Small machine shops want one arm that loads and unloads several machines standing round it. They buy it from a catalogue and install it themselves. Many have no compressed air and no floor to spare for a control cabinet. We need a six-axis articulated handling arm with a two-finger claw, on a stand that houses its controls.

The claw must take flat and round parts. The arm must also work close to its own stand. If power fails, neither the arm nor the part may fall. Coolant drips from the parts, and the control gear must stay dry. A fitter must be able to reach that gear without taking up the floor fixings, and the arm must then return to its taught place.

Customers show the machine to visitors. It should look smooth, closed and sculpted, in red with dark details, with no cables outside the arm. This is a premium product: cost matters, but less than looks and dependable work.

| Item | Target or limit |
|---|---|
| Yearly volume | 150 |
| Payload in the claw | 6 kg |
| Reach, vertical axis to wrist centre | at least 1,300 mm |
| Nearest work, same measure, at shoulder height | 500 mm or less |
| Swing about the vertical axis | at least 300° |
| Speed, first three axes / last three | at least 120°/s / 200°/s |
| Width of part between the fingertips | up to 75 mm |
| Repeatability | 0.1 mm |
| Floor area of the stand | at most 600 x 800 mm |
| Mass | at most 260 kg |
| Supply | 230 V single phase, 16 A |
| Room temperature | 5 to 35 °C |
| Tool interface, for other grippers | ISO 9409-1-40-4-M6 |
| Safety | ISO 10218-1; two-channel stop, PL d |

## Design

I start at the part and work back. A round part lies with its centre 330 mm ahead of the wrist, so 6 kg alone asks 6 × 9.81 × 0.33 = 19.4 N m there, and the hand brings that to about 22 N m. A flat part in the fingertips lies up to 60 mm further out, which makes about 25.5 N m. With links of 625 and 745 mm stretched out, the shoulder carries about 25 kg m, or 250 N m. That sum uses estimated masses of 9, 8.5, 3.5 and 2.4 kg for arm, elbow, forearm and hand. The elbow carries about 112 N m. For the grip I take a start or stop at 1 g on top of gravity: 118 N.

The shoulder stands 88 mm ahead of the waist, so the wrist reaches 88 + 625 + 745 = 1,458 mm forward. The forearm is full at that length. Its roll drive ends 273 mm from the elbow, three driver boards fill 302 to 546, and the wrist's servo starts at 560.

## An elbow that folds past the arm

Work at 500 mm bends the elbow by about 148°. With an elbow in line, a forearm 80 mm thick and an arm about 150 mm deep would overlap for about the first 200 mm from the joint, and both would have to be necked there. I set the forearm 150 mm to the side instead, which leaves about 45 mm between the two. The price is an overhung elbow and some 30 N m of twist in the upper arm.

## The three large joints

All three use one servo, built from a frameless motor of 2.9 N m with brake and absolute encoder. Most packaged servos have a solid shaft, and the elbow's cables must pass through its motor. I buy the reducers closed. Cycloidal ones carry the joint on their own bearings and stand the shock of an emergency stop.

At the shoulder, 141 to 1 gives 409 N m before losses. I rate it at 325, against the 250 needed. The reducer sits in the arm's hub between two cheeks, because its 150 mm flange would not pass the 106 mm opening under the cap. The far cheek holds a thin ball bearing on a hollow trunnion, which lets the cables in. Twelve M6 screws hold the reducer to its cheek by friction: 12 × 11 kN × 0.2 × 37 mm = 980 N m, against a peak of 750.

The elbow's hollow reducer, 105 to 1, is rated at 140 N m. At the waist, a servo straight on an 81 to 1 reducer would give 2.9 × 81 = 235 N m, under the 260 I want, and three cables and an earth wire, 16 mm across together, would have to twist in its 19 mm bore. So it stands in a rear housing and drives through a belt, 32 to 48 teeth, then 81 to 1. With the arm stretched out, 260 N m brings about 42 kg m² to 140°/s in 0.4 s.

## A wrist with cables through it

A servo laid across the wrist, with its strain wave set, takes 85 mm before any bearing. Even with its gear sunk in the hand, it would stand some 20 mm out of the wrist's side. I lay it along the forearm tube instead. It drives a small bevel gearbox, then a belt under the cover of one prong, then a 100 to 1 cup set rated at 24 N m. The hand hangs on a ball bearing at that side and a crossed roller bearing at the other, through which its cables enter. Forearm roll uses the same servo and cup size. Tool roll has a smaller set of 7.8 N m, which I rate at 7, enough for a part whose centre lies 100 mm off the axis (5.9 N m).

The tube is aluminium, 70 mm outside. Its rear end carries about 73 N m where the wall is 3 mm, which gives 7 MPa before the screw holes. The wrist's servo, 60 mm across inside a 62 mm bore, sets its size, not strength.

## Gripping without air

A spring-closed claw would hold without power, but its motor would have to fight the spring at every opening. I use an M4 screw turned directly by a motor in the palm. Its lead angle is 3.6°, well under the friction angle, so it locks by itself. About 0.41 N m pushes the crosshead with 1,100 N. Its 12.9 mm of travel moves each tip 43 mm, so each presses with about 1,100 / 2 / 3.33 = 165 N on average. The linkage's changing leverage and its friction may take that down to 127 N, which at a rubber friction of 0.5 still holds 127 N of load. The middle segments stay parallel to the hand and take round parts.

## A stand that stays bolted down

A separate cabinet would need floor and outside cables, so the controls go into a pedestal of 504 x 696 mm. It is split at 118 mm height. The tub stays on its floor bolts. The top, with the arm on it, comes off after four M12 ties are undone from above, lifted by four eye bolts. A round pin and a diamond pin bring it back close to its place. The sunk top drains through four tubes, its holes are plugged or sealed, and the sockets stand in the rear trough behind the rim.

Air enters under the dark band through foam and leaves under the foot. At 35 m³/h it carries 11.6 W/K, and the walls an estimated 5.2, so 150 W of losses warm the inside by 9 K. With the braking resistor at its full 100 W it is 15 K.

## Making 150 a year

Milling the turret from solid would start with a 65 kg billet for a body with 7 mm walls, and 150 a year do not pay for a die. So turret, upper arm, elbow, fork and knuckle are sand cast in A356. The pedestal and base are cast iron, where weight helps the arm stand. These castings need draft from a parting line, and stock where reducers and bearings seat. The dark rings, the forearm's sleeve and the servo housings are turned from 6061. Chassis, hatch, foam and rubber pads are laser-cut. The two equal wrist covers are moulded in ABS.

The cables are looms of loose cores. At the waist they twist 170° over 440 mm, so a core 7 mm off the axis stretches by (7 × 2.97 / 440)² / 2 = 0.11%.

I build upward from the pedestal's top: waist, shoulder, elbow, forearm with wrist, then the claw as a unit on two M6 screws. The caps and the hatch follow, and the wired tub comes last.

## Against the brief

- **Payload:** missed. A round part asks about 22 of the wrist's 24 N m, but the middle segments press with an estimated 115 N, which holds 115 N against the 118 of a start at 1 g. The fingertips hold 127 N. With this claw, dry round parts of 6 kg need gentler starts, and wet ones, at half the friction, could slip even at rest. The grip is to be tested, with oily parts too. Wet parts call for twice the hold, so the crosshead must push with 1,100 × 2 × 118 / 115 = about 2,260 N, which takes a stronger motor, screw and links and a heavier claw. A flat part held out level asks up to 25.5 N m of wrist and forearm roll. A claw 1 kg heavier, 250 mm out, and 25 mm longer makes that 25.5 + 9.81 × (1 × 0.25 + 6 × 0.025) = about 29.4 N m. Their 24 N m is a rating for life at 2,000 rpm, not a limit: makers' tables let a cup set of this size and ratio carry 39 N m on average and 54 at peak. A start at 1 g would double the 29.4 to about 59, so the controller must keep starts in that pose to 0.8 g, or the cup sets must grow. Their servo gives 0.42 × 100 = 42 N m before losses, and its heat in a full cycle is to be tested.
- **Reach and near work:** met, 1,458 mm forward where 1,300 are asked; 500 mm needs 148° of the elbow's 170°.
- **Swing:** met, 340° against 300°.
- **Speed:** met; the limits are 120 and 200°/s. I limit the first three axes to 140, 160 and 170°/s, where motor speed over ratio would allow 187, 161 and 217; the last three reach 225, 225 and 300°/s.
- **Part width:** met, 86 mm for parts of up to 75.
- **Repeatability:** to be tested. At full stretch 0.1 mm is only 12 arc seconds at the shoulder.
- **Floor area:** met, 504 x 696 mm within 600 x 800.
- **Access and return:** the gear is reached with the floor bolts left in. The diamond pin has 0.06 mm of play, 695 mm from the round one. The round pin stands 394 mm from the waist's axis, so the wrist can be 1,458 + 394 = 1,852 mm from it and come back 0.06 × 1,852 / 695 = 0.16 mm off, more than the 0.1 mm asked of repeatability. The diamond pin must fit its hole more closely.
- **Looks:** the arm is closed, red with dark rings, and all its cables run inside.
- **Mass:** estimated at 223 kg of the 260 allowed, to be weighed.
- **Supply:** 230 V through a 16 A breaker, which gives 3.7 kW. Three drives of 1.2 kW and the wrist's supply of 1 kW could together ask 4.6, so the controller must cap their joint power; the current in a full cycle is to be tested.
- **Temperature:** the inside reaches 50 °C in a 35 °C room, to be tested. What each unit of the control gear may carry at that heat is still to be checked against its data sheet.
- **Tool interface:** met, four M6 and a 6 mm pin on a 40 mm circle, round a 25 mm recess.
- **Safety:** a two-channel relay cuts all torque and closes six brakes. The shoulder's holds 3.2 × 141 = 451 N m against 250. PL d and ISO 10218-1 are still to be assessed.
- **Power failure and coolant:** missed until the claw is stronger. Its screw locks by itself, but a wet round part of 6 kg weighs 58.9 N, and the middle segments would hold only 57.5. The brakes hold the arm, and each should hold half as much again as its load. On tool roll a 28 mm brake of 0.06 N m would give 0.06 × 100 = 6 N m, against 5.9 for a part 100 mm off the axis. I take one of 31.5 mm, with 32% more pole area and a 14% longer arm: 0.06 × 1.32 × 1.14 = 0.09 N m, which holds 9 N m. The knuckle is bored wider round it. Wrist and forearm roll ask 25.5 N m now and about 29.4 with the heavier claw, where 38 mm brakes of 0.32 N m would hold 32. Theirs are 41.8 mm across, which makes 0.32 × 1.28 × 1.11 = 0.45 N m and holds 45 N m. The maker must confirm both ratings. The sealing of the control gear is to be tested.
- **Cost:** not costed.

Three weak spots remain. Grease on the shoulder's joint face would cut its friction to about 730 N m, below the peak, and leave the rest to the pins, so the faces must be degreased. The claw can reach the pedestal, so the controller must keep it away. The claw's wires limit tool roll to ±180°.

The model that follows does not yet have the closer pin or the stronger claw. The claw holds up its release: without it a part could fall.

design.py (build123d, millimetres) builds the pieces and their assembly, and ends with product, the parts list, where each made piece names the folder of its shop programs. Part 1 of 5:

FILE: design.py
"""Six-axis handling arm for 6 kg with a two-finger claw, on a pedestal that houses its controller."""

import functools
import math
from bisect import bisect
from collections import namedtuple
from itertools import accumulate

from build123d import *


# ---------------------------------------------------------------- Axes and pose

PLATE_TOP = 262
SHOULDER_X, SHOULDER_Z = 88, 674
UPPER_L, FORE_L, FORE_SIDE = 625, 745, 150
WAIST_POSE, SHOULDER_POSE, ELBOW_POSE, WRIST_POSE = -1.5, 40.5, 122.5, 46.7  # shoulder: back from upright; elbow, wrist: bent down

# Frames of the links: x runs along the link, y along its bending axes.
WORLD = Location()
BASE = Pos(0, 0, PLATE_TOP)
TURRET = Rot(0, 0, WAIST_POSE)
SHOULDER = TURRET * Pos(SHOULDER_X, 0, SHOULDER_Z)
UPPER = SHOULDER * Rot(0, -90 - SHOULDER_POSE, 0)
HEAD = UPPER * Pos(UPPER_L, 0, 0)
FORE = HEAD * Pos(0, -FORE_SIDE, 0) * Rot(0, ELBOW_POSE, 0)
WRIST = FORE * Pos(FORE_L, 0, 0)
HAND = WRIST * Rot(0, WRIST_POSE, 0)

# ---------------------------------------------------------------- Features

# Metric threads: pitch, clearance hole, socket head's diameter, counterbore, key.
Metric = namedtuple("Metric", "pitch clear head cbore key")
METRIC = {2: Metric(0.4, 2.4, 3.8, 4.4, 1.5), 2.5: Metric(0.45, 2.9, 4.5, 5, 2), 3: Metric(0.5, 3.4, 5.5, 6, 2.5),
          4: Metric(0.7, 4.5, 7, 8, 3), 5: Metric(0.8, 5.5, 8.5, 10, 4), 6: Metric(1, 6.6, 10, 11, 5),
          8: Metric(1.25, 9, 13, 15, 6), 10: Metric(1.5, 11, 16, 18, 8), 12: Metric(1.75, 13.5, 18, 20, 10), 16: Metric(2, 17.5, 24, 26, 14)}
SUNK_HEAD, SUNK_BELOW = 2.24, 0.2  # countersunk head over thread diameter; how far it lies below the face
PRESS = 0.03  # interference of a press fit
TIGHT = 0.02  # a dowel's hole is so much under size
DIAMOND_LAND, DIAMOND_ANGLE = 1, 60  # a diamond pin's head: width of its lands, angle between its flats
PAIR_DEPTH = 13  # the pins of tub and plate are pressed in so far
STACK_ROOM = 0.1  # brake, encoder and steady have so much room on their two dowels
N7, K5 = -0.01, 0.005  # a bearing's seats in the housing and on the shaft
SLIP = 0.04  # play of a pilot or bonded seat; it comes off the shaft
GAP = 0.2  # under a bearing's cap, so that its screws press on the split ring and not on the housing
LEAD = 0.5  # chamfer at the mouth of a milled seat
SQUEEZE = 1  # a rubber bush or plug is so much larger than its hole
BOTTOM = (Align.CENTER, Align.CENTER, Align.MIN)

# A machined feature starts on a plane whose z points out of the metal, and goes in by its depth.
Holes = namedtuple("Holes", "plane spots d depth kind head", defaults=("drill", None))  # kind: drill, flat, laser, ream, tap, tap through, sunk; head: counterbore (d, depth)
Seat = namedtuple("Seat", "plane d depth cored lead", defaults=(0, 0))  # round pocket or bore; cored: the hole that is there before; lead: its chamfer
Spigot = namedtuple("Spigot", "plane d depth around")  # a round boss that is left standing in a wider circle
Pocket = namedtuple("Pocket", "plane corners depth")  # corners: (x, y) or (x, y, radius)
Rebate = namedtuple("Rebate", "plane corners depth")  # what lies outside the corners is cut away
Bevel = namedtuple("Bevel", "plane corners size")  # a chamfer round the outside of the corners
Groove = namedtuple("Groove", "plane size width depth")  # runs round an oblong: size is the x, y and corner radius of its middle line


def facing(way, at, origin=(0, 0, 0)):
    """The plane whose z points along way, at that coordinate. Its x is the piece's x, or its y on an X face."""
    axis, sign = "XYZ".index(way[1]), 1 if way[0] == "+" else -1
    origin = [at if k == axis else v for k, v in enumerate(origin)]
    return Plane(origin, x_dir=(0, 1, 0) if axis == 0 else (1, 0, 0), z_dir=[sign * (k == axis) for k in range(3)])


def polar(r, angle, centre=(0, 0)):
    return centre[0] + r * math.cos(math.radians(angle)), centre[1] + r * math.sin(math.radians(angle))


def circle_of(pcd, count, start=0):
    return [polar(pcd / 2, start + 360 * k / count) for k in range(count)]


def grid(x, y, centre=(0, 0)):
    return [(centre[0] + i * x / 2, centre[1] + j * y / 2) for i, j in ((1, 1), (-1, 1), (-1, -1), (1, -1))]


def oblong(x, y, r, centre=(0, 0)):
    return [(*p, r) for p in grid(x, y, centre)]


def radial(r, z, angles, frame=WORLD):
    """Planes that look outward from a cylinder about the frame's z."""
    return [Plane(frame * Rot(0, 0, a) * Pos(r, 0, z) * Rot(0, 90, 0)) for a in angles]


def tapped(plane, spots, size, depth):
    """A blind thread; the drill goes three pitches deeper."""
    return Holes(plane, spots, size, depth, "tap")


def tapped_through(plane, spots, size, depth):
    return Holes(plane, spots, size, depth, "tap through")


def clearance(plane, spots, size, depth, sink=0):
    return Holes(plane, spots, METRIC[size].clear, depth, "drill", (METRIC[size].cbore, sink) if sink else None)


def countersunk(plane, size, depth):
    return Holes(plane, [(0, 0)], METRIC[size].clear, depth, "sunk", (SUNK_HEAD * size + 2 * SUNK_BELOW, 0))


def outline(corners, plane=Plane.XY):
    """A polygon whose corners (x, y, radius) are rounded."""
    with BuildSketch(plane) as sketch:
        Polygon(*[c[:2] for c in corners], align=None)
        for x, y, r in (c for c in corners if len(c) == 3):
            fillet(sketch.vertices().sort_by_distance((x, y, 0))[0], r)
    return sketch.sketch


def turned(profile, frame=WORLD, mode=Mode.ADD):
    """Revolves a half section of (diameter, z) or (diameter, z, corner radius) about the frame's z."""
    section = outline([(c[0] / 2, *c[1:]) for c in profile], Plane(frame * Rot(90, 0, 0)))
    revolve(section, Axis(frame.position, Plane(frame).z_dir), mode=mode)


def machine(*features):
    """Cuts holes, seats and pockets into the part that is being built."""
    for f in features:
        if isinstance(f, Pocket):
            extrude(outline(f.corners, f.plane), -f.depth, dir=f.plane.z_dir, mode=Mode.SUBTRACT)
        elif isinstance(f, Rebate):
            extrude(outline(grid(1000, 1000), f.plane) - outline(f.corners, f.plane), -f.depth, dir=f.plane.z_dir, mode=Mode.SUBTRACT)
        elif isinstance(f, Bevel):
            foot, rise = f.plane.offset(-f.size), f.plane.z_dir * f.size
            add(Solid.extrude(outline(grid(1000, 1000), foot).face(), rise) - Solid.extrude_taper(outline(f.corners, foot).face(), rise, 45), mode=Mode.SUBTRACT)
        elif isinstance(f, Groove):
            x, y, r = f.size
            outer, inner = (outline(oblong(x + w, y + w, r + w / 2), f.plane) for w in (f.width, -f.width))
            extrude(outer - inner, -f.depth, dir=f.plane.z_dir, mode=Mode.SUBTRACT)
        elif isinstance(f, Seat) and f.lead:
            turned([(0, -f.depth), (f.d, -f.depth), (f.d, -f.lead), (f.d + 2 * f.lead, 0), (0, 0)], f.plane.location, Mode.SUBTRACT)
        elif isinstance(f, Spigot):
            turned(ring(f.around, f.d, -f.depth, 0), f.plane.location, Mode.SUBTRACT)
        elif isinstance(f, Seat):
            with Locations(f.plane):
                Cylinder(f.d / 2, f.depth, align=(Align.CENTER, Align.CENTER, Align.MAX), mode=Mode.SUBTRACT)
        else:
            with Locations(f.plane), Locations(*f.spots):
                top = (Align.CENTER, Align.CENTER, Align.MAX)
                Cylinder(f.d / 2, f.depth, align=top, mode=Mode.SUBTRACT)
                if f.kind == "tap":
                    pitch = METRIC[f.d].pitch
                    Cylinder((f.d - pitch) / 2, f.depth + 3 * pitch, align=top, mode=Mode.SUBTRACT)
                elif f.kind == "sunk":
                    Cone(0, f.head[0] / 2, f.head[0] / 2, align=top, mode=Mode.SUBTRACT)
                elif f.head:
                    Cylinder(f.head[0] / 2, f.head[1], align=top, mode=Mode.SUBTRACT)


def ring(outside, inside, z0, z1, edge=0):
    """Half section of a plain ring, its outer edges chamfered."""
    if not edge:
        return [(inside, z0), (outside, z0), (outside, z1), (inside, z1)]
    return [(inside, z0), (outside - 2 * edge, z0), (outside, z0 + edge), (outside, z1 - edge), (outside - 2 * edge, z1), (inside, z1)]


def lathe_piece(profile, *features):
    with BuildPart() as piece:
        turned(profile)
        machine(*features)
    return piece.part


def flat_piece(corners, thickness, *features):
    with BuildPart() as piece:
        extrude(outline(corners), thickness, dir=(0, 0, 1))
        machine(*features)
    return piece.part


ALONG_X, ALONG_Y = facing("+X", 0).location, facing("+Y", 0).location  # frames for what is turned about x or y
AGAINST_X, AGAINST_Y = facing("-X", 0).location, facing("-Y", 0).location

# ---------------------------------------------------------------- Sculpted bodies


def section(x, y0, y1, z0, z1, n, slope):
    """The outline across X at x, widest at z = 0. n: 2 an ellipse, 6 nearly square. Both halves lean in by slope, the draft."""
    y, half, edges = (y0 + y1) / 2, (y1 - y0) / 2, []
    for high in (z1, z0):
        lean = min(slope * abs(high), 0.6 * half)
        turns = [k * math.pi / 400 for k in range(401)]
        rise = [abs(math.sin(t)) ** (2 / n) if 0 < k < 400 else 0 for k, t in enumerate(turns)]
        fine = [Vector(x, y + (half - lean * r) * math.copysign(abs(math.cos(t)) ** (2 / n), math.cos(t)), high * r) for t, r in zip(turns, rise)]
        run = [0, *accumulate((b - a).length for a, b in zip(fine, fine[1:]))]
        spots = [(bisect(run, s := run[-1] * k / 16) - 1, s) for k in range(1, 16)]
        points = [fine[0], *(fine[i] + (fine[i + 1] - fine[i]) * ((s - run[i]) / (run[i + 1] - run[i])) for i, s in spots), fine[-1]]
        ways = [Vector(0, -lean, way * high).normalized() * (run[-1] / 16) for way in (1, -1)]
        edges.append(Edge.make_spline(points, ways, parameters=list(range(17)), scale=False))
    return Wire(edges)


def rounded(row, depth, how):
    """Rows that close an end over depth: a "dome", or a barrel about "y" or "z"."""
    x, y0, y1, z0, z1, n = row
    y, out = (y0 + y1) / 2, []
    for f in (0.12, 0.2, 0.3, 0.4, 0.5, 0.6, 0.7, 0.8, 0.87, 0.93, 0.97, 0.99, 1):
        fy, fz = {"dome": (f, f), "y": (1 - (1 - f) ** 2 * 0.45, f), "z": (f, 1 - (1 - f) ** 3 * 0.16)}[how]
        out.append((x + depth * (1 - math.sqrt(1 - f * f)), y + (y0 - y) * fy, y + (y1 - y) * fy, z0 * fz, z1 * fz, n))
    return out


def even(rows, count):
    """Rows at even steps, on curves that pass through the given ones and never overshoot them."""
    steps = [math.hypot(b[0] - a[0], max(abs(v - u) for u, v in zip(a[1:5], b[1:5]))) for a, b in zip(rows, rows[1:])]
    rates = [[(v - u) / h for u, v in zip(a, b)] for a, b, h in zip(rows, rows[1:], steps)]
    slopes = [rates[0], *([2 * p * q / (p + q) if p * q > 0 else 0 for p, q in zip(a, b)] for a, b in zip(rates, rates[1:])), rates[-1]]
    out = []
    for i in range(count):
        s, k = i * sum(steps) / (count - 1), 0
        while k < len(steps) - 1 and s > steps[k]:
            s, k = s - steps[k], k + 1
        t, h = s / steps[k], steps[k]
        out.append([(1 + 2 * t) * (1 - t) ** 2 * a + t * (1 - t) ** 2 * h * p + t * t * (3 - 2 * t) * b + t * t * (t - 1) * h * q
                    for a, b, p, q in zip(rows[k], rows[k + 1], slopes[k], slopes[k + 1])])
    return out


def inward(rows, wall):
    """The rows of the room behind a wall."""
    near = [(rows[max(k - 1, 0)], rows[min(k + 1, len(rows) - 1)]) for k in range(len(rows))]
    return [(r[0], *(r[i] + wall * math.hypot(1, (b[i] - a[i]) / (b[0] - a[0])) * (1 if i % 2 else -1) for i in range(1, 5)), r[5]) for r, (a, b) in zip(rows, near)]


def body(rows, end=None, count=30, at=Plane.XY):
    """A smooth solid along X through rows (x, y0, y1, z0, z1, n); end = (depth, how) closes the last one. It parts at z = 0."""
    if end:
        rows = [*rows[:-1], *rounded(rows[-1], -end[0], end[1])[::-1]]
    rows = even(rows, count)
    near = [(rows[max(k - 1, 0)], rows[min(k + 1, len(rows) - 1)]) for k in range(len(rows))]
    steep = [min(math.hypot(1, max(abs(b[1] - a[1]), abs(b[2] - a[2])) / (b[0] - a[0])), 4) for a, b in near]
    return Solid.make_loft([at * section(*r, math.tan(math.radians(1.3)) * s) for r, s in zip(rows, steep)])


def roofed(start, end, r, frame):
    """A slab across the frame's z whose two faces have draft from a parting at y = 0."""
    rise = r * math.tan(math.radians(1.3))
    corners = [(r, start), (r, end), (0, end + rise), (-r, end), (-r, start), (0, start - rise)]
    return Solid.extrude(outline(corners, Plane(frame * Plane.YZ.offset(-r).location)).face(), Plane(frame).x_dir * 2 * r)


def rod(d, start, end, frame=WORLD, top=None):
    """A cylinder along the frame's z, or a cone if top is given."""
    at = Plane(frame * Pos(0, 0, start))
    return Solid.make_cone(d / 2, top / 2, end - start, at) if top else Solid.make_cylinder(d / 2, end - start, at)


def block(x=(-400, 400), y=(-400, 400), z=(-400, 400)):
    return Solid.make_box(x[1] - x[0], y[1] - y[0], z[1] - z[0], Plane((x[0], y[0], z[0])))


def log(d, start, end, frame=WORLD):
    """A cylinder that lies in the parting, with draft on its ends."""
    return rod(d, start - 9, end + 9, frame) & roofed(start, end, d / 2 + 1, frame)


def tapered(levels, ruled=True):
    """A solid through level outlines: (z, corners)."""
    return Solid.make_loft([outline(corners, Plane.XY.offset(z)).wire() for z, corners in levels], ruled)


# ---------------------------------------------------------------- Outer shapes

PED_W, PED_L, PED_R, PED_Y = 504, 696, 80, 60  # pedestal: width, length, corner radius, middle
PED_SPLIT, PED_RIM, PED_DECK = 118, 228, 212
BAND_H, BAND_T = 30, 3
TUB_WALL = [(0, 21), (3, 16), (9, 12), (20, 8.5), (45, 4.3), (75, 1.2), (PED_SPLIT - BAND_H / 2, 0)]  # height, set back from the widest
TOP_WALL = [(PED_SPLIT + BAND_H / 2, 0), (170, 1.2), (200, 3.5), (218, 6), (225, 8), (PED_RIM, 12)]
PLATE_W, PLATE_L, PLATE_R = 384, 558, 6


def pedestal_outline(back):
    return oblong(PED_W - 2 * back, PED_L - 2 * back, PED_R - back, (0, PED_Y))


def pedestal_body(wall):
    return tapered([(z, pedestal_outline(back)) for z, back in wall])


BASE_R, BASE_H, LUG_GRID = 127, 139, 240
LUG_REACH = 69
LUG_PLAN = [(0, LUG_REACH), (4, 66.5), (7.5, 58), (11, 43), (15, 29), (21, 17), (30, 6.5), (45, 1)]  # angle from a lug's middle, reach beyond the drum
LUG_RISE = [(-3, 1), (12, 0.985), (22, 0.96), (28, 0.86), (31, 0.68), (34, 0.48), (40, 0.3), (50, 0.15), (64, 0.05), (82, 0), (106, 0), (BASE_H - 6, 0)]  # height, share of that reach
SCOOP = [(23, 0, 152), (24, 2.5, 148), (27, 4.5, 144), (34, 6, 140), (48, 7.5, 136.5), (70, 9, 133)]  # hollow round a lug's bolt: height, flare, inner end
SCOOP_END, SCOOP_NOSE, SCOOP_HEEL = 185, 12, 23  # its floor: outer end, and half its width there and at the drum
HOUSE_W, HOUSE_FRONT, HOUSE_BACK, HOUSE_H, WEB_W = 158, 148, 289, 186, 128  # rear housing, and the web that joins it to the drum
DRAFT = math.tan(math.radians(1.2))


def house_outline(back):
    x, y0, y1 = HOUSE_W / 2 - back, HOUSE_FRONT + back, HOUSE_BACK - back
    return [(x, y1, 60 - back), (-x, y1, 60 - back), (-x, y0, 32 - back), (x, y0, 32 - back)]


def drum_r(z):
    return BASE_R + (BASE_H - z) * DRAFT


def web_outline(back):
    """Waisted, so that it runs into drum and housing."""
    side = [(94 - back, 78), (WEB_W / 2 - 4 - back, 128, 40 + back), (75 - back, 178)]
    return [*side, *[(-x, *rest) for x, *rest in side[::-1]]]


def drum_outline(z, reach, back=0):
    plan = [(45 + 90 * k + a, e) for k in range(4) for a, e in [*((-a, e) for a, e in LUG_PLAN[-2:0:-1]), *LUG_PLAN]]
    points = [(*polar(drum_r(z) - back + e * reach / LUG_REACH, a), z) for a, e in plan]
    return Wire(Edge.make_spline(points, periodic=True, parameters=[a for a, _ in plan] + [plan[0][0] + 360]))


def scoop_outline(flare, inner):
    side = [(SCOOP_END + flare, SCOOP_NOSE + flare, SCOOP_NOSE - 1 + flare), (inner, SCOOP_HEEL + 1.5 * flare, 8 + flare)]
    return [*side, *[(x, -y, r) for x, y, r in side[::-1]]]


@functools.cache
def base_skin():
    levels = even([(z, LUG_REACH * share, 0, 0, 0) for z, share in LUG_RISE], 40)
    with BuildPart() as skin:
        add(Solid.make_loft([drum_outline(z, reach) for z, reach, *_ in levels]))
        add(Solid.make_loft([drum_outline(BASE_H - down, 0, back) for down, back in ((6, 0), (3.5, 0.4), (1.5, 1.5), (0, 4))]))  # rim
        add(tapered([(z, house_outline(back)) for z, back in ((-3, -5), (14, -4.3), (30, -2), (HOUSE_H - 8, 1.2), (HOUSE_H - 3, 3), (HOUSE_H, 8))]))
        add(tapered([(z, web_outline(back)) for z, back in ((-3, -4), (BASE_H - 9, 0), (BASE_H - 5, 2), (BASE_H - 3, 6))]))
        with PolarLocations(0, 4, 45):
            add(tapered([(z, scoop_outline(flare, inner)) for z, flare, inner, *_ in even([(*row, 0, 0) for row in SCOOP], 14)], False), mode=Mode.SUBTRACT)
    return skin.part


NECK_D, NECK_Z, NECK_TOP = 212, 382, 483
CHEEK_R, CHEEK_Y, SLOT_Y, SLOT_FLOOR = 86, 104, 32.5, 520
UPRIGHT = Plane((0, 0, 0), x_dir=(0, 0, 1), z_dir=(0, 1, 0))  # rows rise along z and part at y = 0
TURRET_ROWS = [(470, -105, 105, -105, 105, 2), (500, -105, 106, -105, 105, 2), (532, -105, 107, -105, 105, 2), (560, -115, 123, -106, 106, 2.6),
               (585, -126, 149, -106, 106, 3.6), (604, -108, 158, -105, 105, 4.5), (628, -60, 165, -104, 104, 6), (650, -24, 171, -104, 104, 7),
               (SHOULDER_Z + CHEEK_R, SHOULDER_X - CHEEK_R - 6, SHOULDER_X + CHEEK_R, -CHEEK_Y, CHEEK_Y, 7)]


def fork_slot(half):
    with BuildPart() as slot:
        extrude(outline([(half, 800), (-half, 800), (-half, SLOT_FLOOR + SLOT_Y - half, half - 0.5), (half, SLOT_FLOOR + SLOT_Y - half, half - 0.5)], Plane.YZ), 200, both=True)
    return slot.part


HUB_Y, HEAD_Y = 29.5, -54  # half width of the hub; flat face of the head
HUB_ROWS = [(-35, 78.5), (-20, 84), (0, 86), (20, 84), (35, 78.5)]  # y, radius
ARM_ROWS = [(55, -25, 25, -58, 50, 2.6), (90, -27, 27, -72, 48, 2.6), (114, -46, 49, -87, 48, 2.4), (148, -60, 68, -100, 49, 2.3), (190, -60, 69, -102, 45, 2.3),
            (240, -58, 67, -97, 40, 2.3), (290, -57, 65, -83, 39, 2.3), (340, -57, 64, -68, 48, 2.3), (390, -60, 69, -61, 63, 2.3),
            (440, -63, 73, -66, 78, 2.3), (485, -58, 72, -75, 82, 2.3), (525, -48, 63, -72, 75, 2.3), (560, -50, 53, -61, 57, 2.2),
            (592, -74, 43, -61, 60, 2.1), (UPPER_L + 64, -104, 34, -64, 64, 2)]
ARM_END = (64, "dome")


BULB_IN, BULB_OUT, BULB_NECK = 88, -68, 150  # faces toward the upper arm, the cap and the sleeve
BULB_ROWS = [(-86, 40), (-74, 56), (-50, 72.5), (-30, 82), (-10, 87), (10, 88), (30, 87), (50, 83), (70, 75.5), (94, 61)]  # y, radius
NECK_BLEND = 40
NECK_ROWS = [(30, 63), (50, 62), (75, 58), (95, 51.5), (120, 46), (156, 42)]  # x, radius


def swell(rows, frame, wall=0):
    """A solid of revolution about the frame's z through (z, radius), less a wall."""
    with BuildPart() as solid:
        with BuildSketch(Plane(frame * Rot(90, 0, 0))) as half:
            with BuildLine():
                curve = Spline(*[(r - wall, z) for z, r in rows])
                Polyline(curve @ 1, (0, rows[-1][0]), (0, rows[0][0]), curve @ 0)
            make_face()
        revolve(half.sketch, Axis(frame.position, Plane(frame).z_dir))
    return solid.part


FORK_ROWS = [(-116, -28, 28, -28, 28, 2), (-94, -29, 29, -27.5, 27.5, 2), (-80, -41, 41, -29.5, 29.5, 2.3), (-67, -55, 55, -33, 33, 2.7),
             (-48, -62, 62, -35.5, 35.5, 3), (-24, -64, 64, -37.5, 37.5, 3.2), (43, -65, 65, -38, 38, 3.2)]
FORK_END = (43, "y")


@functools.cache
def fork_skin():
    return body(FORK_ROWS, FORK_END, 28)


DISC_R, DISC_Y = 42, 13
KNUCKLE_ROWS = [(22, -11, 11, -28, 28, 2.6), (46, -12.5, 12.5, -22, 22, 2.4), (62, -16, 16, -20, 20, 2.2), (74, -21, 21, -22, 22, 2), (88, -29, 29, -29, 29, 2)]
CUFF_D, CUFF_X0, CUFF_X1 = 66, 84, 112


# ---------------------------------------------------------------- Standard parts


def make_cap_screw(size, length):  # ISO 4762
    m = METRIC[size]
    with BuildPart() as screw:
        turned([(0, -length), (size - m.pitch, -length), (size, m.pitch / 2 - length), (size, 0), (m.head, 0), (m.head, 0.9 * size), (m.head - 0.2 * size, size), (0, size)])
        with BuildSketch(Plane.XY.offset(size)):
            RegularPolygon(m.key / 2, 6, major_radius=False)
        extrude(amount=-0.55 * size, mode=Mode.SUBTRACT)
    return screw.part


def make_sunk_screw(size, length):  # ISO 10642
    head = SUNK_HEAD * size
    with BuildPart() as screw:
        turned([(0, -length), (0.8 * size, -length), (size, 0.1 * size - length), (size, (size - head) / 2), (head, 0), (0, 0)])
        with BuildSketch():
            RegularPolygon({3: 2, 4: 2.5}[size] / 2, 6, major_radius=False)
        extrude(amount=-0.45 * size, mode=Mode.SUBTRACT)
    return screw.part


def make_set_screw(size, length):  # ISO 4026
    with BuildPart() as screw:
        turned([(0, -length), (0.76 * size, -length), (size, 0.12 * size - length), (size, 0), (0, 0)])
        with BuildSketch():
            RegularPolygon(size / 4, 6, major_radius=False)
        extrude(amount=-0.4 * size, mode=Mode.SUBTRACT)
    return screw.part


def make_dowel(d, length):  # ISO 8734
    return lathe_piece(ring(d, 0, 0, length, 0.08 * d))


def make_diamond_pin(d, length, head):
    """The round shank is pressed in. The head bears only on two lands, which look along y."""
    across, edge = d - SLIP, 0.08 * d
    tip = across / 2 + DIAMOND_LAND / 2 / math.tan(math.radians(DIAMOND_ANGLE / 2))
    side = tip * math.tan(math.radians(DIAMOND_ANGLE / 2))
    with BuildPart() as pin:
        turned([(0, 0), (across - 2 * edge, 0), (across, edge), (across, head), (d, head), (d, length - edge), (d - 2 * edge, length), (0, length)])
        extrude(outline(grid(2 * d, 2 * d), Plane.XY) - outline([(side, 0), (0, tip), (-side, 0), (0, -tip)], Plane.XY), head, dir=(0, 0, 1), mode=Mode.SUBTRACT)
    return pin.part


def make_o_ring(bore, cord):
    with BuildPart() as seal:
        Torus((bore + cord) / 2, cord / 2)
    return seal.part


def make_lip_seal(bore, outside, width):
    """A radial shaft seal as sold, before it is squeezed. Its lip points to -z, toward the grease."""
    return lathe_piece([(outside + 0.2, 0), (outside + 0.2, width), (bore + 1, width), (bore - 0.3, 0.3 * width), (bore + 0.9, 0.15 * width),
                        (bore + 1.7, width - 0.8), (outside - 1.2, width - 0.8), (outside - 1.2, 0)])


def make_bush(bore, outside, length):  # ISO 3547, with the bore that it has when pressed in
    return lathe_piece(ring(outside, bore + SLIP, 0, length, 0.2))


def sized(kind, size):
    return f"{kind} {'x'.join(map(str, size))}"


Bearing = namedtuple("Bearing", "name bore outside width")
BEARING_6805, BEARING_6802 = Bearing("BEARING 6805", 25, 37, 7), Bearing("BEARING 6802", 15, 24, 5)
BEARING_688, BEARING_684 = Bearing("BEARING 688", 8, 16, 5), Bearing("BEARING 684", 4, 9, 4)
BEARING_MR126 = Bearing("ball bearing MR126 ZZ, 6 x 12 x 4", 6, 12, 4)
SUPPORT_BEARING = Bearing("thin section bearing 80 x 100 x 10, radial, 15 kN", 80, 100, 10)
WRIST_BEARING = Bearing("crossed roller bearing 30 x 55 x 10, split outer ring, 8.36 kN, sealed", 30, 55, 10)
GEAR_BEARING = Bearing("ball bearing 6810 2RS, 50 x 65 x 7, 6.6 kN, clearance C2", 50, 65, 7)
ROLL_BEARING = Bearing("crossed roller bearing 40 x 65 x 10, split outer ring, 10.6 kN, sealed", 40, 65, 10)  # bears 270 N m; forearm, claw and 6 kg put 70 on it at rest
TOOL_BEARING = Bearing("crossed roller bearing 25 x 41 x 8, split outer ring, 3.83 kN, sealed", 25, 41, 8)
THRUST_BEARING = Bearing("angular contact ball bearing 706, 6 x 17 x 6, 30 degrees", 6, 17, 6)


def race(b):
    return b.bore + 0.32 * (b.outside - b.bore)


def raceway(b, d, deep):
    """The row of balls in its groove, which carries thrust from ring to ring"""
    return [(d, 0.3 * b.width), (d - 2 * deep, 0.5 * b.width), (d, 0.7 * b.width)] if deep else []


def make_inner_ring(b, groove=0):
    return lathe_piece([(b.bore, 0), (race(b), 0), *raceway(b, race(b), groove), (race(b), b.width), (b.bore, b.width)])


def make_outer_ring(b, groove=0):
    """The outer ring, with rolling elements and shields set back from its faces."""
    lip, gap = b.outside - 0.32 * (b.outside - b.bore), race(b) + 0.1
    return lathe_piece([(gap, 0.3), (lip, 0.3), (lip, 0), (b.outside, 0), (b.outside, b.width), (lip, b.width), (lip, b.width - 0.3), (gap, b.width - 0.3), *raceway(b, gap, groove)[::-1]])


def flatted_bore(d, across, z0, z1):
    """Cuts a bore with two flats, which face x."""
    with BuildSketch(Plane.XY.offset(z0)) as hole:
        Circle(d / 2)
        Rectangle(across, d + 1, mode=Mode.INTERSECT)
    extrude(hole.sketch, z1 - z0, mode=Mode.SUBTRACT)


def flats(d, across, z0, z1):
    """The two pockets that leave a shaft's flats; each is cut from the side."""
    return [Pocket(facing(way, sign * (d / 2 + 0.5)), grid(d + 2, z1 - z0, (0, sign * (z0 + z1) / 2)), (d - across) / 2 + 0.5 + SLIP / 2) for way, sign in (("+X", 1), ("-X", -1))]


# ---------------------------------------------------------------- Servos: three sizes of one design

class Servo:
    """A servo built from parts. It seats on z = 0, its nose points to -z."""
    PLATE = 5
    LIP = 1.5
    SPRING = 0.5  # room of the wave washer behind the rear bearing, which slides in its seat
    GROOVE = 0.6  # depth of the bearings' raceways

    def __init__(self, name, od, stator, stack, coil, air, rotor, rim, bearing, bore, nose, ties, brake, encoder, lead, seal=None, recess=0, flat=0):
        self.name, self.od, self.stator, self.stack, self.coil, self.air, self.rotor, self.rim = name, od, stator, stack, coil, air, rotor, rim
        self.bearing, self.bore, self.encoder, self.lead, self.seal, self.recess, self.flat = bearing, bore, encoder, lead, seal, recess, flat
        self.nose_d, self.across, self.nose_l = nose
        self.tie_pcd, self.tie_m, self.tie_n, self.tie_l = ties
        self.brake_d, self.brake_h, self.brake_pcd, self.brake_m, self.brake_l = brake
        self.ties = circle_of(self.tie_pcd, self.tie_n, 180 / self.tie_n)
        self.brake_screws, self.brake_dowels = circle_of(self.brake_pcd, 3), circle_of(self.brake_pcd, 2, 90)  # the dowels take the brake's torque, and centre the encoder
        self.seat, self.boss = bearing.outside + N7, bearing.outside + 6
        lip = seal[2] + 0.5 if seal else self.LIP
        self.front = recess + lip if recess else -self.LIP  # front bearing
        self.nose_z = self.front - lip  # the housing's face round the nose, where the shaft seal begins
        self.journal, self.flats_z = (self.nose_z, self.nose_z - 0.5) if seal else (self.front, self.front - 2)
        self.wall = self.front + bearing.width
        self.stack_z = self.wall + 1 + coil
        self.plate_z = self.stack_z + stack + coil + 1
        self.back = self.plate_z + self.PLATE
        self.rear = self.back - self.LIP - bearing.width  # rear bearing
        self.encoder_z = self.back + self.brake_h
        self.top = self.encoder_z + encoder
        self.lead_angle = -90 if self.tie_n == 4 else 180
        self.lead_at = polar(self.brake_d / 2 + lead / 2 + 0.1, self.lead_angle)
        self.outlet_z = self.plate_z - 4  # where the leads may leave sideways
        self.through = round(2 * race(bearing) + 4) / 2  # hole in the bearings' lips
        self.mouth = seal[1] if seal else self.through

    def side_flat(self, z0, z1):  # lets a cable pass between servo and tube
        return [Pocket(facing("-X", -self.od / 2), grid(30, z1 - z0 + 2, (0, -(z0 + z1) / 2)), self.od / 2 - self.flat)] if self.flat else []


LARGE = Servo("Large", 100, 85, 26, 5.5, 63, 51, 2.2, BEARING_6805, 19, (24, 22, 27), (92.5, 4, 4, 60), (70, 14, 62, 3, 25), 6, 6.6)  # its reducers have their own seals
MIDDLE = Servo("Middle", 60, 50, 14, 4, 35, 26, 1.6, BEARING_6802, 9, (14, 12, 15), (55, 2.5, 4, 40), (41.8, 12, 36.5, 2, 20), 4, 4, seal=(15, 21, 3), flat=27)
SMALL = Servo("Small", 50, 38, 8, 3.5, 25, 17, 1.5, BEARING_688, 4.6, (7, 6.4, 6), (44, 3, 6, 45), (31.5, 8, 26.5, 2, 16), 4, 3, seal=(8, 12, 3), recess=3)
BRAKE_DOWEL = 4  # how deep it sits in the end plate
SERVO_EARTH, SERVO_TAG_TURN = polar(40, -124), -14  # the large servos' earth screw; its terminal points to the lead
AIR_GAP = 0.6
BOARD_W, BOARD_L, BOARD_T, BOARD_R = 44, 80, 1.6, 3  # driver board
BOARD_HOLES = grid(72, 38)
BUS_IN, BUS_OUT, MOTOR_PLUG, PLUG_H = (-3, 0), (28, 8.7), (28, -8.7), 7.6  # its sockets


def servo_housing_profile(s):
    room, end = s.stator - 2 * s.rim + 1.4, s.plate_z + s.LIP
    if s.recess:
        front = [(s.stator, s.recess), (s.stator, 0)]
    else:
        front = [(s.boss - 1, s.nose_z), (s.boss - SLIP, s.nose_z + 0.5), (s.boss - SLIP, 0)]
    mouth = [(s.mouth, s.nose_z + 0.3), (s.mouth + 0.6, s.nose_z)] if s.seal else [(s.mouth, s.nose_z)]
    return [*mouth, *front, (s.od - 1, 0), (s.od - SLIP, 0.5), (s.od - SLIP, end), (s.stator + 0.65, end), (s.stator + 0.05, end - 0.3), (s.stator + 0.05, s.stack_z), (room, s.stack_z),
            (room, s.wall), (s.bearing.outside + 0.6, s.wall), (s.seat, s.wall - 0.3), (s.seat, s.front), (s.mouth, s.front)]


def servo_housing_cuts(s):
    end = s.plate_z + s.LIP
    outlet = [Holes(p, [(0, 0)], 7, 10) for p in radial(s.od / 2, s.outlet_z, [-90]) if s is LARGE]
    return [clearance(facing("+Z", end), s.ties, s.tie_m, end), *s.side_flat(0, end), *outlet]


def make_servo_housing(s):
    return lathe_piece(servo_housing_profile(s), *servo_housing_cuts(s))


def servo_plate_profile(s):
    """The end plate is steel, as its back is the brake's counter face."""
    step, lip, seat = s.plate_z + s.LIP, s.back - s.LIP + s.SPRING, s.bearing.outside + SLIP / 2
    return [(s.through, s.back), (s.through, lip), (seat, lip), (seat, s.rear + 0.3), (s.bearing.outside + 0.6, s.rear), (s.boss, s.rear), (s.boss, s.plate_z),
            (s.stator - 0.6, s.plate_z), (s.stator, s.plate_z + 0.3), (s.stator, step), (s.od - 0.4, step), (s.od - 0.4, s.back - 0.4), (s.od - 1.2, s.back)]


def servo_plate_cuts(s):
    top = facing("+Z", s.back)
    return [clearance(top, s.ties, s.tie_m, s.PLATE), tapped_through(top, s.brake_screws, s.brake_m, s.PLATE), Holes(top, [s.lead_at], s.lead + 0.4, s.PLATE),
            Holes(top, s.brake_dowels, s.brake_m - TIGHT, s.back - s.rear, "ream"),
            *([tapped_through(top, BOARD_HOLES, 3, s.PLATE), tapped_through(top, [SERVO_EARTH], 4, s.PLATE)] if s is LARGE else []), *s.side_flat(s.plate_z, s.back)]


def make_servo_plate(s):
    return lathe_piece(servo_plate_profile(s), *servo_plate_cuts(s))


def make_wave_washer(s):
    return lathe_piece(ring(s.bearing.outside - 0.3, s.through + 1, 0, s.SPRING))


def servo_shaft_profile(s):
    seat, shoulder, nose, hub = s.bearing.bore + K5, s.bearing.bore + 2.4, s.nose_d - SLIP, s.rotor - SLIP
    first, last, tail = s.stack_z - 2, s.stack_z + s.stack + 2, s.top - 2
    return [(s.bore, -s.nose_l), (nose - 0.8, -s.nose_l), (nose, 0.4 - s.nose_l), (nose, s.journal - 0.5), (seat, s.journal), (seat, s.wall), (shoulder, s.wall), (shoulder, first - 1.5),
            (s.rotor + 3, first - 1.5), (s.rotor + 3, first), (hub, first), (hub, last - 0.4), (hub - 0.8, last), (shoulder, last), (shoulder, s.rear),
            (seat, s.rear), (seat, s.back - s.LIP), (nose, s.back - 1), (nose, tail - 0.4), (nose - 0.8, tail), (s.bore, tail)]


def servo_shaft_cuts(s):
    return [*flats(s.nose_d, s.across, -s.nose_l - 2, s.flats_z), *flats(s.nose_d, s.across, s.back, s.top)]


def make_servo_shaft(s):
    return lathe_piece(servo_shaft_profile(s), *servo_shaft_cuts(s))


def make_stator(s):
    z0, z1, out, inner = s.stack_z, s.stack_z + s.stack, s.stator - 2 * s.rim, s.air + 2.6
    return lathe_piece([(s.air, z0), (inner, z0), (inner, z0 - s.coil, 1.2), (out, z0 - s.coil, 1.2), (out, z0), (s.stator, z0),
                        (s.stator, z1), (out, z1), (out, z1 + s.coil, 1.2), (inner, z1 + s.coil, 1.2), (inner, z1), (s.air, z1)])


def make_rotor(s):
    with BuildPart() as rotor:
        turned(ring(s.air - 2 * AIR_GAP, s.rotor, s.stack_z - 2, s.stack_z + s.stack + 2))
        with Locations((0, 0, s.stack_z + s.stack / 2)), PolarLocations(s.air / 2 - AIR_GAP, 20 if s.air > 30 else 14):
            Box(3, 0.5, s.stack + 4, mode=Mode.SUBTRACT)  # between the magnets
    return rotor.part


def brake_room(s):
    return s.brake_pcd - s.brake_m - 3


def stack_holes(s, top, depth):
    """Screws and dowels pass through brake, encoder and steady."""
    return [clearance(facing("+Z", top), s.brake_screws, s.brake_m, depth), Holes(facing("+Z", top), s.brake_dowels, s.brake_m + STACK_ROOM, depth, "ream")]


def make_brake_body(s):
    room, bore = brake_room(s), s.nose_d + 4.6
    return lathe_piece([(room, s.back), (s.brake_d, s.back), (s.brake_d, s.encoder_z), (bore, s.encoder_z), (bore, s.back + 3.6), (room, s.back + 3.6)],
                       *stack_holes(s, s.encoder_z, s.brake_h))


def make_brake_disc(s):
    room, hub = brake_room(s) - 1, s.nose_d + 4
    with BuildPart() as disc:
        turned([(0, s.back + 0.3), (room, s.back + 0.3), (room, s.back + 3.3), (hub, s.back + 3.3), (hub, s.encoder_z), (0, s.encoder_z)])
        flatted_bore(s.nose_d, s.across, s.back, s.top)
    return disc.part


def make_encoder_reader(s):
    room, bore = brake_room(s), s.bore + 1.4
    return lathe_piece([(room, s.encoder_z), (s.brake_d, s.encoder_z), (s.brake_d, s.top), (bore, s.top), (bore, s.top - 1.4), (room, s.top - 1.4)],
                       *stack_holes(s, s.top, s.encoder))


def make_encoder_ring(s):
    with BuildPart() as disc:
        turned([(0, s.encoder_z), (s.nose_d + 4, s.encoder_z), (s.nose_d + 4, s.encoder_z + 0.4), (brake_room(s) - 2, s.encoder_z + 0.4), (brake_room(s) - 2, s.top - 2), (0, s.top - 2)])
        flatted_bore(s.nose_d, s.across, s.back, s.top)
    return disc.part


# ---------------------------------------------------------------- Reducers and belts

# A closed reducer with its own output bearing and seals. The output face lies on z = 0 and looks up.
# flange: diameter, depth of its top, thickness; bolts and out: circle, count, thread; shaft: outside, bore.
Reducer = namedtuple("Reducer", "name ratio flange bolts body length carrier out shaft liner")
WAIST_GEAR = Reducer("cycloidal reducer, hollow, 81 to 1, 350 N m, 875 N m peak, bore 34", 81, (190, 12, 14), (176, 12, 6), 160, 58, 132, (108, 8, 8), (56, 34), 30)
SHOULDER_GEAR = Reducer("cycloidal reducer, flat, 141 to 1, 340 N m, 850 N m peak", 141, (150, 9, 12), (137, 12, 6), 124, 44, 100, (74, 12, 6), (36, 17.5), 0)
ELBOW_GEAR = Reducer("cycloidal reducer, hollow, 105 to 1, 140 N m, 350 N m peak, bore 19", 105, (114, 13, 8), (103, 12, 5), 92, 40, 76, (58, 8, 6), (32, 19), 18)
CASE_BACK, LINER_LIP = 4, 6  # the case stands back from the output face; the lip that holds the liner
WAIST_STUB, STUB_SCREWS = 8, circle_of(45, 6)
# A diamond pin clocks each carrier, and takes what torque its bolts' friction in aluminium leaves. The carrier's pin holes: places, diameter, depth.
CARRIER_DOWELS = {WAIST_GEAR: (circle_of(108, 2), 8, 12), SHOULDER_GEAR: (circle_of(58, 4), 6, 10), ELBOW_GEAR: (circle_of(58, 4), 6, 10)}
# Which hole takes which pin. Waist and elbow are centred by their recess; the shoulder has none, and takes a round dowel opposite.
CARRIER_PINS = {WAIST_GEAR: {0: "Diamond pin"}, SHOULDER_GEAR: {0: "Dowel", 2: "Diamond pin"}, ELBOW_GEAR: {0: "Diamond pin"}}
SHORT_CARRIER = 30  # the shoulder's, whose case closes behind it
END_COVER_D, END_COVER_T = 40, 7  # it shuts the shoulder's input shaft in, as the arm's cables pass over it


def bolts(circle):
    return circle_of(circle[0], circle[1], 180 / circle[1])


def flange_seat(g):
    return -g.flange[1] - g.flange[2]


def dowel_seats(g, plane, depth):
    places, d, _ = CARRIER_DOWELS[g]
    return Holes(plane, [places[k] for k in CARRIER_PINS[g]], d - TIGHT, depth, "ream")


def make_reducer_case(g):
    top, seat, body, bore = -g.flange[1], flange_seat(g), g.body - SLIP, g.carrier + 0.4
    back, near = [(bore, -g.length)], g.shaft[0] + 0.4
    if g is SHOULDER_GEAR:
        back = [(bore, -SHORT_CARRIER - 0.3), (near, -SHORT_CARRIER - 0.3), (near, END_COVER_T - g.length), (END_COVER_D, END_COVER_T - g.length), (END_COVER_D, -g.length)]
    return lathe_piece([*back, (body - 1.6, -g.length), (body, 0.8 - g.length), (body, seat), (g.flange[0], seat), (g.flange[0], top), (body, top), (body, -CASE_BACK), (bore, -CASE_BACK)],
                       clearance(facing("+Z", top), bolts(g.bolts), g.bolts[2], g.flange[2]))


def make_reducer_carrier(g):
    length, bore, m = SHORT_CARRIER if g is SHOULDER_GEAR else g.length, g.shaft[0] + 0.4, g.out[2]
    lip = [(g.liner + SLIP, 0), (g.liner + SLIP, -LINER_LIP), (bore, -LINER_LIP)] if g.liner else [(bore, 0)]
    with BuildPart() as carrier:
        turned([(bore, -length), (g.carrier - SLIP, -length), (g.carrier - SLIP, -0.5), (g.carrier - 1, 0), *lip])
        if g is SHOULDER_GEAR:
            machine(Holes(facing("+Z", 0), bolts(g.out), m, 2.5 * m))
        else:  # bolted through from behind
            machine(clearance(facing("-Z", -length), bolts(g.out), m, length, m + 1))
        machine(Holes(facing("+Z", 0), *CARRIER_DOWELS[g]))
    return carrier.part


def make_reducer_input(g):
    low = {WAIST_GEAR: -WAIST_STUB, SHOULDER_GEAR: END_COVER_T + 1}.get(g, 0) - g.length
    high = -LINER_LIP - 0.5 if g.liner else -1
    with BuildPart() as shaft:
        turned(ring(*g.shaft, low, high))
        if g is WAIST_GEAR:
            machine(Holes(facing("-Z", low), STUB_SCREWS, 4, 10))
        else:
            flatted_bore(LARGE.nose_d, LARGE.across, *((-16, high) if g is SHOULDER_GEAR else (low, low + 12)))
    return shaft.part


def make_end_cover():
    d = END_COVER_D + 0.2
    return lathe_piece([(0, 0), (0, -1.5), (d - 3.4, -1.5), (d - 3.4, -END_COVER_T), (d - 1, -END_COVER_T), (d, 1 - END_COVER_T), (d, 0)])


# A strain wave cup set. The circular spline seats on z = 0, the cup hangs below. The fine teeth are left smooth.
CupSet = namedtuple("CupSet", "name od width pcd count pitch_d cup boss bore boss_pcd hub hub_h")
CUP_17 = CupSet("strain wave reducer, cup component set 17, 100 to 1, 24 N m", 60, 6.5, 54, 12, 43.2, 21.4, 27.2, 11, 19, 18.8, 4.6)
SEALED = "wave generator made to order with a short hub and a seal seat"
SEALED_17 = CUP_17._replace(name=f"{CUP_17.name}, {SEALED}", hub_h=3)
CUP_14 = CupSet(f"strain wave reducer, cup component set 14, 100 to 1, 7.8 N m, {SEALED}", 50, 6, 44, 6, 35.6, 18.5, 23, 11, 17, 14.6, 2.5)
CUP_RATIO, CUP_FLOOR, CUP_PILOT = 100, 3.6, 10.98  # each cup is centred on its output by a pilot in its bore
SHIM_T = 0.15  # the shim trebles the grip of the cup's six small screws


def spline_screws(c):
    return circle_of(c.pcd, c.count, 180 / c.count)


def cup_screws(c):
    return circle_of(c.boss_pcd, 6, 30)


def make_circular_spline(c):
    return lathe_piece(ring(c.od - SLIP, c.pitch_d + 0.1, 0, c.width, 0.5), clearance(facing("+Z", c.width), spline_screws(c), 3, c.width))


def make_flexspline(c):
    d, low = c.pitch_d - 0.3, -c.cup
    return lathe_piece([(c.bore, low), (c.boss, low), (c.boss, low + 0.6), (d - 4, low + 0.6), (d - 0.5, low + 2.4), (d - 0.5, -0.5), (d, 0), (d, c.width), (d - 1.5, c.width),
                        (d - 1.5, low + 2.6), (d - 4.4, low + 1.1), (c.boss, low + 1.1), (c.boss, low + CUP_FLOOR), (c.bore, low + CUP_FLOOR)],
                       clearance(facing("+Z", low + CUP_FLOOR), cup_screws(c), 3, CUP_FLOOR))


LINER_SEALS = {MIDDLE: (8, 12, 3), SMALL: (4, 8, 2)}  # they shut the hollow shaft round its liner, so that no grease reaches brake and encoder


def make_wave_generator(c, d, across, seal=None):
    out, balls, top = c.pitch_d - 2.1, 0.82 * c.pitch_d, c.width - 0.3
    with BuildPart() as plug:
        turned([(0, 0), (out, 0), (out, top), (balls + 2, top), (balls + 2, top - 1), (balls - 2, top - 1), (balls - 2, top), (c.hub, top), (c.hub, c.width + c.hub_h), (0, c.width + c.hub_h)])
        flatted_bore(d, across, 0, c.width + c.hub_h)
        if seal:
            turned(ring(seal[1] + 4, seal[1], -seal[2] - 0.5, 0))
    return plug.part


# A toothed belt from a pulley at the origin to one on x. land, back: from the pitch line; tooth: depth, root and tip width.
Belt = namedtuple("Belt", "name pitch teeth width pulleys land back tooth flange")
WAIST_BELT = Belt("timing belt round-tooth 5 mm, 15 wide, endless, 630 long, 126 teeth", 5, 126, 15, (48, 32), 0.57, 1.1, (2, 2.9, 1.7), 1.5)
WRIST_BELT = Belt("timing belt round-tooth 3 mm, 6 wide, endless, 168 long, 56 teeth", 3, 56, 6, (16, 16), 0.38, 0.85, (1.15, 1.75, 1), 0.5)

def belt_layout(b):
    """Pitch radii, centre distance, and the slant of the runs."""
    r1, r2 = (n * b.pitch / (2 * math.pi) for n in b.pulleys)
    centres = b.teeth * b.pitch / 2
    for _ in range(20):
        slant = math.asin((r1 - r2) / centres)
        centres = (b.teeth * b.pitch - r1 * (math.pi + 2 * slant) - r2 * (math.pi - 2 * slant)) / (2 * math.cos(slant))
    return r1, r2, centres, slant


def on_belt(b, s, h):
    """The point s along the loop, clockwise from the top of the first pulley, and h outside the pitch line."""
    r1, r2, centres, a = belt_layout(b)
    run, wrap = centres * math.cos(a), r2 * (math.pi - 2 * a)
    if s < run:
        return (r1 + h) * math.sin(a) + s * math.cos(a), (r1 + h) * math.cos(a) - s * math.sin(a)
    if s < run + wrap:
        return polar(r2 + h, math.degrees(math.pi / 2 - a - (s - run) / r2), (centres, 0))
    s -= run + wrap
    if s < run:
        return centres + (r2 + h) * math.sin(a) - s * math.cos(a), -(r2 + h) * math.cos(a) - s * math.sin(a)
    return polar(r1 + h, math.degrees(a - math.pi / 2 - (s - run) / r1))


def make_belt(b):
    r1, r2, centres, a = belt_layout(b)
    depth, root, tip = b.tooth
    tooth = [(-root / 2, -b.land), (-tip / 2, -b.land - depth), (tip / 2, -b.land - depth), (root / 2, -b.land)]
    top1, top2 = polar(r1 + b.back, 90 - math.degrees(a)), polar(r2 + b.back, 90 - math.degrees(a), (centres, 0))
    with BuildPart() as belt:
        with BuildSketch():
            with BuildLine():
                Line(top1, top2)
                ThreePointArc(top2, (centres + r2 + b.back, 0), (top2[0], -top2[1]))
                Line((top2[0], -top2[1]), (top1[0], -top1[1]))
                ThreePointArc((top1[0], -top1[1]), (-r1 - b.back, 0), top1)
            make_face()
            Polygon(*[on_belt(b, (k + 0.5) * b.pitch + u, h) for k in range(b.teeth) for u, h in tooth][::-1], align=None, mode=Mode.SUBTRACT)
        extrude(amount=b.width / 2, both=True)
    return belt.part


def pulley_half(b):
    return b.width / 2 + 0.5 + b.flange


def pulley_blank(b, which):
    """Adds a flanged pulley whose grooves meet the belt's teeth."""
    r1, r2, centres, a = belt_layout(b)
    r, (depth, root, tip), face = (r1, r2)[which] - b.land - 0.04, b.tooth, b.width / 2 + 0.5
    tooth = math.ceil(centres / b.pitch) + 2 if which else b.teeth - 1
    x, y = on_belt(b, (tooth + 0.5) * b.pitch, 0)
    with BuildSketch() as teeth:
        Circle(r)
        with PolarLocations(r, b.pulleys[which], math.degrees(math.atan2(y, x - which * centres))):
            Polygon((0.2, root / 2 + 0.25), (-depth - 0.1, tip / 2 + 0.12), (-depth - 0.1, -tip / 2 - 0.12), (0.2, -root / 2 - 0.25), align=None, mode=Mode.SUBTRACT)
    extrude(teeth.sketch, face, both=True)
    for z in (-face - b.flange, face):
        turned(ring(2 * r + 1.4 * b.pitch, 0, z, z + b.flange))


# ---------------------------------------------------------------- Pedestal

STOCK = 3  # on cast faces that are machined
PED_FLANGE, CHASSIS_Z, LEDGE_TOP, DECK_T = 12, 12, 22, 12
# The ties go in from above, through plugged wells in the trough. Top, plate and arm lift off as one and open the control gear, while the tub stays on its anchors
COLUMNS, COLUMN_D, TIE_SEAT, TIE_THREAD = grid(420, 516, (0, PED_Y)), 42, 184, 28
TOP_DOWELS = [(x + math.copysign(23, x), y) for x, y in COLUMNS[::2]]  # 8, so that the arm goes back to its place
LIFTS, LIFT_BOSS = grid(420, 300, (0, PED_Y)), 32  # M10 for swivel eye bolts of 400 kg each, which a key tightens; set screws shut the holes
TROUGH = 307  # from the pedestal's middle to the trough between plate and rim
ANCHORS, ANCHOR_BOSS, ANCHOR_SEAT = grid(280, 2 * TROUGH, (0, PED_Y)), 42, 39  # for M16 floor bolts, which go in from above through plugged holes in the trough
FLOOR_DOWELS = [(0, PED_Y + side * 285) for side in (1, -1)]  # 12 H7, so that a robot is changed without teaching anew
LIP_BEVEL = 2.5  # on the edges beside the band
REBATE, PARTING = BAND_T + 0.1, 8  # the band's seat is milled; the moulds part so far from the joint, and the fin goes with that cut
WINDOW_W, WINDOW_L, CHASSIS_W, CHASSIS_L, CHASSIS_T = 396, 446, 432, 460, 4  # the chassis is wired aside and goes in from below
CHASSIS_SCREWS = [(x, PED_Y + y) for x in (-207, 207) for y in (-170, 0, 170)]
RECESS_W, RECESS_L = CHASSIS_W + 5, CHASSIS_L + 5
TUB_EARTH = (213, PED_Y - 120)
DRAINS, DRAIN_TUBE, DRAIN_TOP = grid(350, 610, (0, PED_Y)), (16, 1, 200), 206  # tubes empty the trough's corners onto the floor
# Air comes in under the band's lower edge, over an upstand and through foam; it leaves under the foot
INLETS, INLET_L, INLET_H, UPSTAND, UPSTAND_X = (-110, 110), 200, 14, 3.7, PED_W / 2 - 6
OUTLET_L, OUTLET_H = 340, 4
BAND_SCREWS = [facing("+Y", PED_Y + PED_L / 2, (x, 0, PED_SPLIT - BAND_H / 4)) for x in (-12, 12)]  # beside its joint; the band springs off for the foam to be changed


def corner_rib(at, levels):
    """A column that runs into the side wall. levels: (z, how much it has grown there)."""
    return tapered([(z, oblong(90 + grow, COLUMN_D + grow, 20, (at[0] + math.copysign(45 - COLUMN_D / 2, at[0]), at[1]))) for z, grow in levels])


def tub_outside():
    return pedestal_body([(-STOCK, TUB_WALL[0][1] + 1), *TUB_WALL, (PED_SPLIT - PARTING, -0.2), (PED_SPLIT + STOCK, 0.1)])


def tub_room():
    with BuildPart() as room:
        add(pedestal_body([(PED_FLANGE, 24), (20, 16), (45, 11.5), (PED_SPLIT + STOCK + 1, 9.8)]))
        add(tapered([(z, oblong(PED_W + 80, RECESS_L + grow, 30, (0, PED_Y))) for z, grow in ((PED_FLANGE - 1, 24), (LEDGE_TOP, 18))]), mode=Mode.SUBTRACT)
        for at in COLUMNS:
            add(corner_rib(at, ((0, 5), (PED_SPLIT + 9, 0))), mode=Mode.SUBTRACT)
        for at in ANCHORS + FLOOR_DOWELS:
            add(rod(ANCHOR_BOSS, 0, ANCHOR_BOSS, Pos(*at), ANCHOR_BOSS - 6), mode=Mode.SUBTRACT)
        add(tapered([(z, oblong(WINDOW_W + grow, WINDOW_L + grow, 20, (0, PED_Y))) for z, grow in ((CHASSIS_Z - 1, 0), (LEDGE_TOP + 1, 0.8))]))
        add(tapered([(z, oblong(RECESS_W + grow, RECESS_L + grow, 30, (0, PED_Y))) for z, grow in ((-STOCK - 1, 0.8), (CHASSIS_Z, 0))]))
    return room.part


def whole_face(way, at, stock=STOCK):
    return Pocket(facing(way, at + (stock if way[0] == "+" else -stock)), grid(PED_W + 8, PED_L + 8, (0, PED_Y if way[0] == "+" else -PED_Y)), stock)


def seen_from_below(spots):
    return [(x, -y) for x, y in spots]


def band_seat(way):
    joint = facing(way, PED_SPLIT, (0, PED_Y, 0))
    return [Rebate(joint, oblong(PED_W - 2 * REBATE, PED_L - 2 * REBATE, PED_R - REBATE), BAND_H / 2), Bevel(joint.offset(-BAND_H / 2), oblong(PED_W, PED_L, PED_R), LIP_BEVEL)]


CHASSIS_THREADS = tapped_through(facing("-Z", CHASSIS_Z), seen_from_below(CHASSIS_SCREWS), 6, LEDGE_TOP - CHASSIS_Z)
EARTH_THREAD = tapped_through(facing("-Z", CHASSIS_Z), seen_from_below([TUB_EARTH]), 4, LEDGE_TOP - CHASSIS_Z)
TUB_FOOT, TUB_RIM = facing("-Z", 0), facing("+Z", PED_SPLIT)
BAND_THREADS = [tapped_through(p.offset(-REBATE), [(0, 0)], 4, 8) for p in BAND_SCREWS]
AIR_WAYS = [f for side in (1, -1) for f in (Pocket(TUB_FOOT, oblong(44, OUTLET_L, 10.5, (side * (RECESS_W / 2 + 10), -PED_Y)), OUTLET_H),
                                            *[Pocket(TUB_RIM, oblong(40, INLET_L, 10.5, (side * UPSTAND_X, PED_Y + y)), INLET_H) for y in INLETS],
                                            *[Pocket(TUB_RIM.offset(-INLET_H), oblong(26, INLET_L - 2, 8.5, (side * (UPSTAND_X + 13), PED_Y + y)), UPSTAND) for y in INLETS])]
DRAIN_WAYS = [Holes(TUB_FOOT, seen_from_below(DRAINS), DRAIN_TUBE[0] + 2, PED_FLANGE + 1),
              *[Pocket(TUB_FOOT, oblong(22, 56, 10.5, (x, y + math.copysign(17, y))), OUTLET_H) for x, y in seen_from_below(DRAINS)]]
TUB_CUTS = [whole_face("-Z", 0), clearance(TUB_FOOT, seen_from_below(ANCHORS), 16, ANCHOR_BOSS), Holes(TUB_FOOT, seen_from_below(FLOOR_DOWELS), 12, 20, "ream"),
            whole_face("+Z", PED_SPLIT), *band_seat("+Z"), tapped(TUB_RIM, COLUMNS, 12, TIE_THREAD), Holes(TUB_RIM, TOP_DOWELS, 8 - TIGHT, 14, "ream"),
            *[Seat(facing("+Z", ANCHOR_BOSS, (*at, 0)), ANCHOR_BOSS - 2, ANCHOR_BOSS - ANCHOR_SEAT) for at in ANCHORS], *AIR_WAYS, *DRAIN_WAYS, *BAND_THREADS]


def casting(outside, rooms, cuts):
    with BuildPart() as piece:
        add(outside)
        for room in rooms:
            add(room, mode=Mode.SUBTRACT)
        machine(*cuts)
    return piece.part


def make_pedestal_tub():
    return casting(tub_outside(), [tub_room()], [CHASSIS_THREADS, EARTH_THREAD, *TUB_CUTS])


DECK_PAD = oblong(PLATE_W - 6, PLATE_L - 6, 10, (0, PED_Y))
DECK_WINDOW, LIP_W, LIP_TOP = (250, 490), 20, 206
LIP_HOLES = Holes(facing("+Z", LIP_TOP), [(side * (DECK_WINDOW[0] - LIP_W) / 2, PED_Y + y) for side in (-1, 1) for y in (-150, 0, 150)], 6.6, LIP_TOP - PED_DECK + DECK_T)  # hold it on the mill

# The main switch and all sockets stand on a pad above the rear trough's floor, behind the rim
TROUGH_FLOOR, PANEL_UNDER, PANEL_L, WELL_D = PED_DECK - 2, PED_DECK - 5, 220, 26
PANEL = {name: (45 * k, PED_Y + TROUGH) for k, name in enumerate(("breaker", "mains", "stop", "network", "release"), -2)}
PANEL_SOCKETS = {"Mains inlet": [PANEL["mains"]], "Signal socket": [PANEL[name] for name in ("stop", "network", "release")]}


def top_outside():
    with BuildPart() as shell:
        add(pedestal_body([(PED_SPLIT - STOCK, 0.1), (PED_SPLIT + PARTING, -0.2), *TOP_WALL]))
        add(pedestal_body([(PED_DECK - 2, 27), (PED_DECK + 2, 22), (PED_RIM - 3, 19), (PED_RIM + 1, 15)]), mode=Mode.SUBTRACT)  # sunk top
        add(tapered([(PED_DECK - 3, oblong(PLATE_W - 2, PLATE_L - 2, 12, (0, PED_Y))), (PED_DECK + STOCK, DECK_PAD)]))
        add(tapered([(z, oblong(PANEL_L + 6 + grow, 49 + grow, 12, (0, PED_Y + TROUGH - 9))) for z, grow in ((PED_DECK - 3, 3), (PED_DECK + STOCK, 0))]))
    return shell.part


def top_room():
    under = PED_DECK - DECK_T
    with BuildPart() as room:
        add(pedestal_body([(PED_SPLIT - STOCK - 1, 9.8), (under - 8, 11.8), (under - 2, 14), (under, 19)]))
        for at in COLUMNS:
            add(corner_rib(at, ((PED_SPLIT - 9, 0), (PED_DECK, 4))), mode=Mode.SUBTRACT)
        for at in LIFTS:
            add(rod(LIFT_BOSS - 2, under - 22, PED_DECK, Pos(*at), LIFT_BOSS), mode=Mode.SUBTRACT)
        add(tapered([(z, oblong(PANEL_L + grow, 28 + grow, 5, (0, PED_Y + TROUGH))) for z, grow in ((under - 1, 2), (PANEL_UNDER, 0))]))
        add(tapered([(z, oblong(DECK_WINDOW[0] + grow, DECK_WINDOW[1] + grow, 40, (0, PED_Y))) for z, grow in ((LIP_TOP, 0), (PED_DECK + STOCK + 1, 1.4))]))
        add(tapered([(z, oblong(DECK_WINDOW[0] - 2 * LIP_W + grow, DECK_WINDOW[1] - 2 * LIP_W + grow, 20, (0, PED_Y))) for z, grow in ((under - 1, 1.4), (LIP_TOP + 1, 0))]))
    return room.part


DECK_TOP, TOP_RIM, DECK_UNDER = facing("+Z", PED_DECK), facing("-Z", PED_SPLIT), facing("-Z", PED_DECK - DECK_T - 2)
DECK_SCREWS, DECK_SEAT = grid(330, 500, (0, PED_Y)), PED_DECK - DECK_T + 2  # hold the plate from below
DECK_CORD, DECK_GROOVE = 4, Groove(facing("+Z", PED_DECK, (0, PED_Y, 0)), (PLATE_W - 20, PLATE_L - 20, 14), 5, 3.1)  # bonded in its groove, it seals the plate to the deck
PLUG_T, LIFT_SEAT = 6, TROUGH_FLOOR - 2
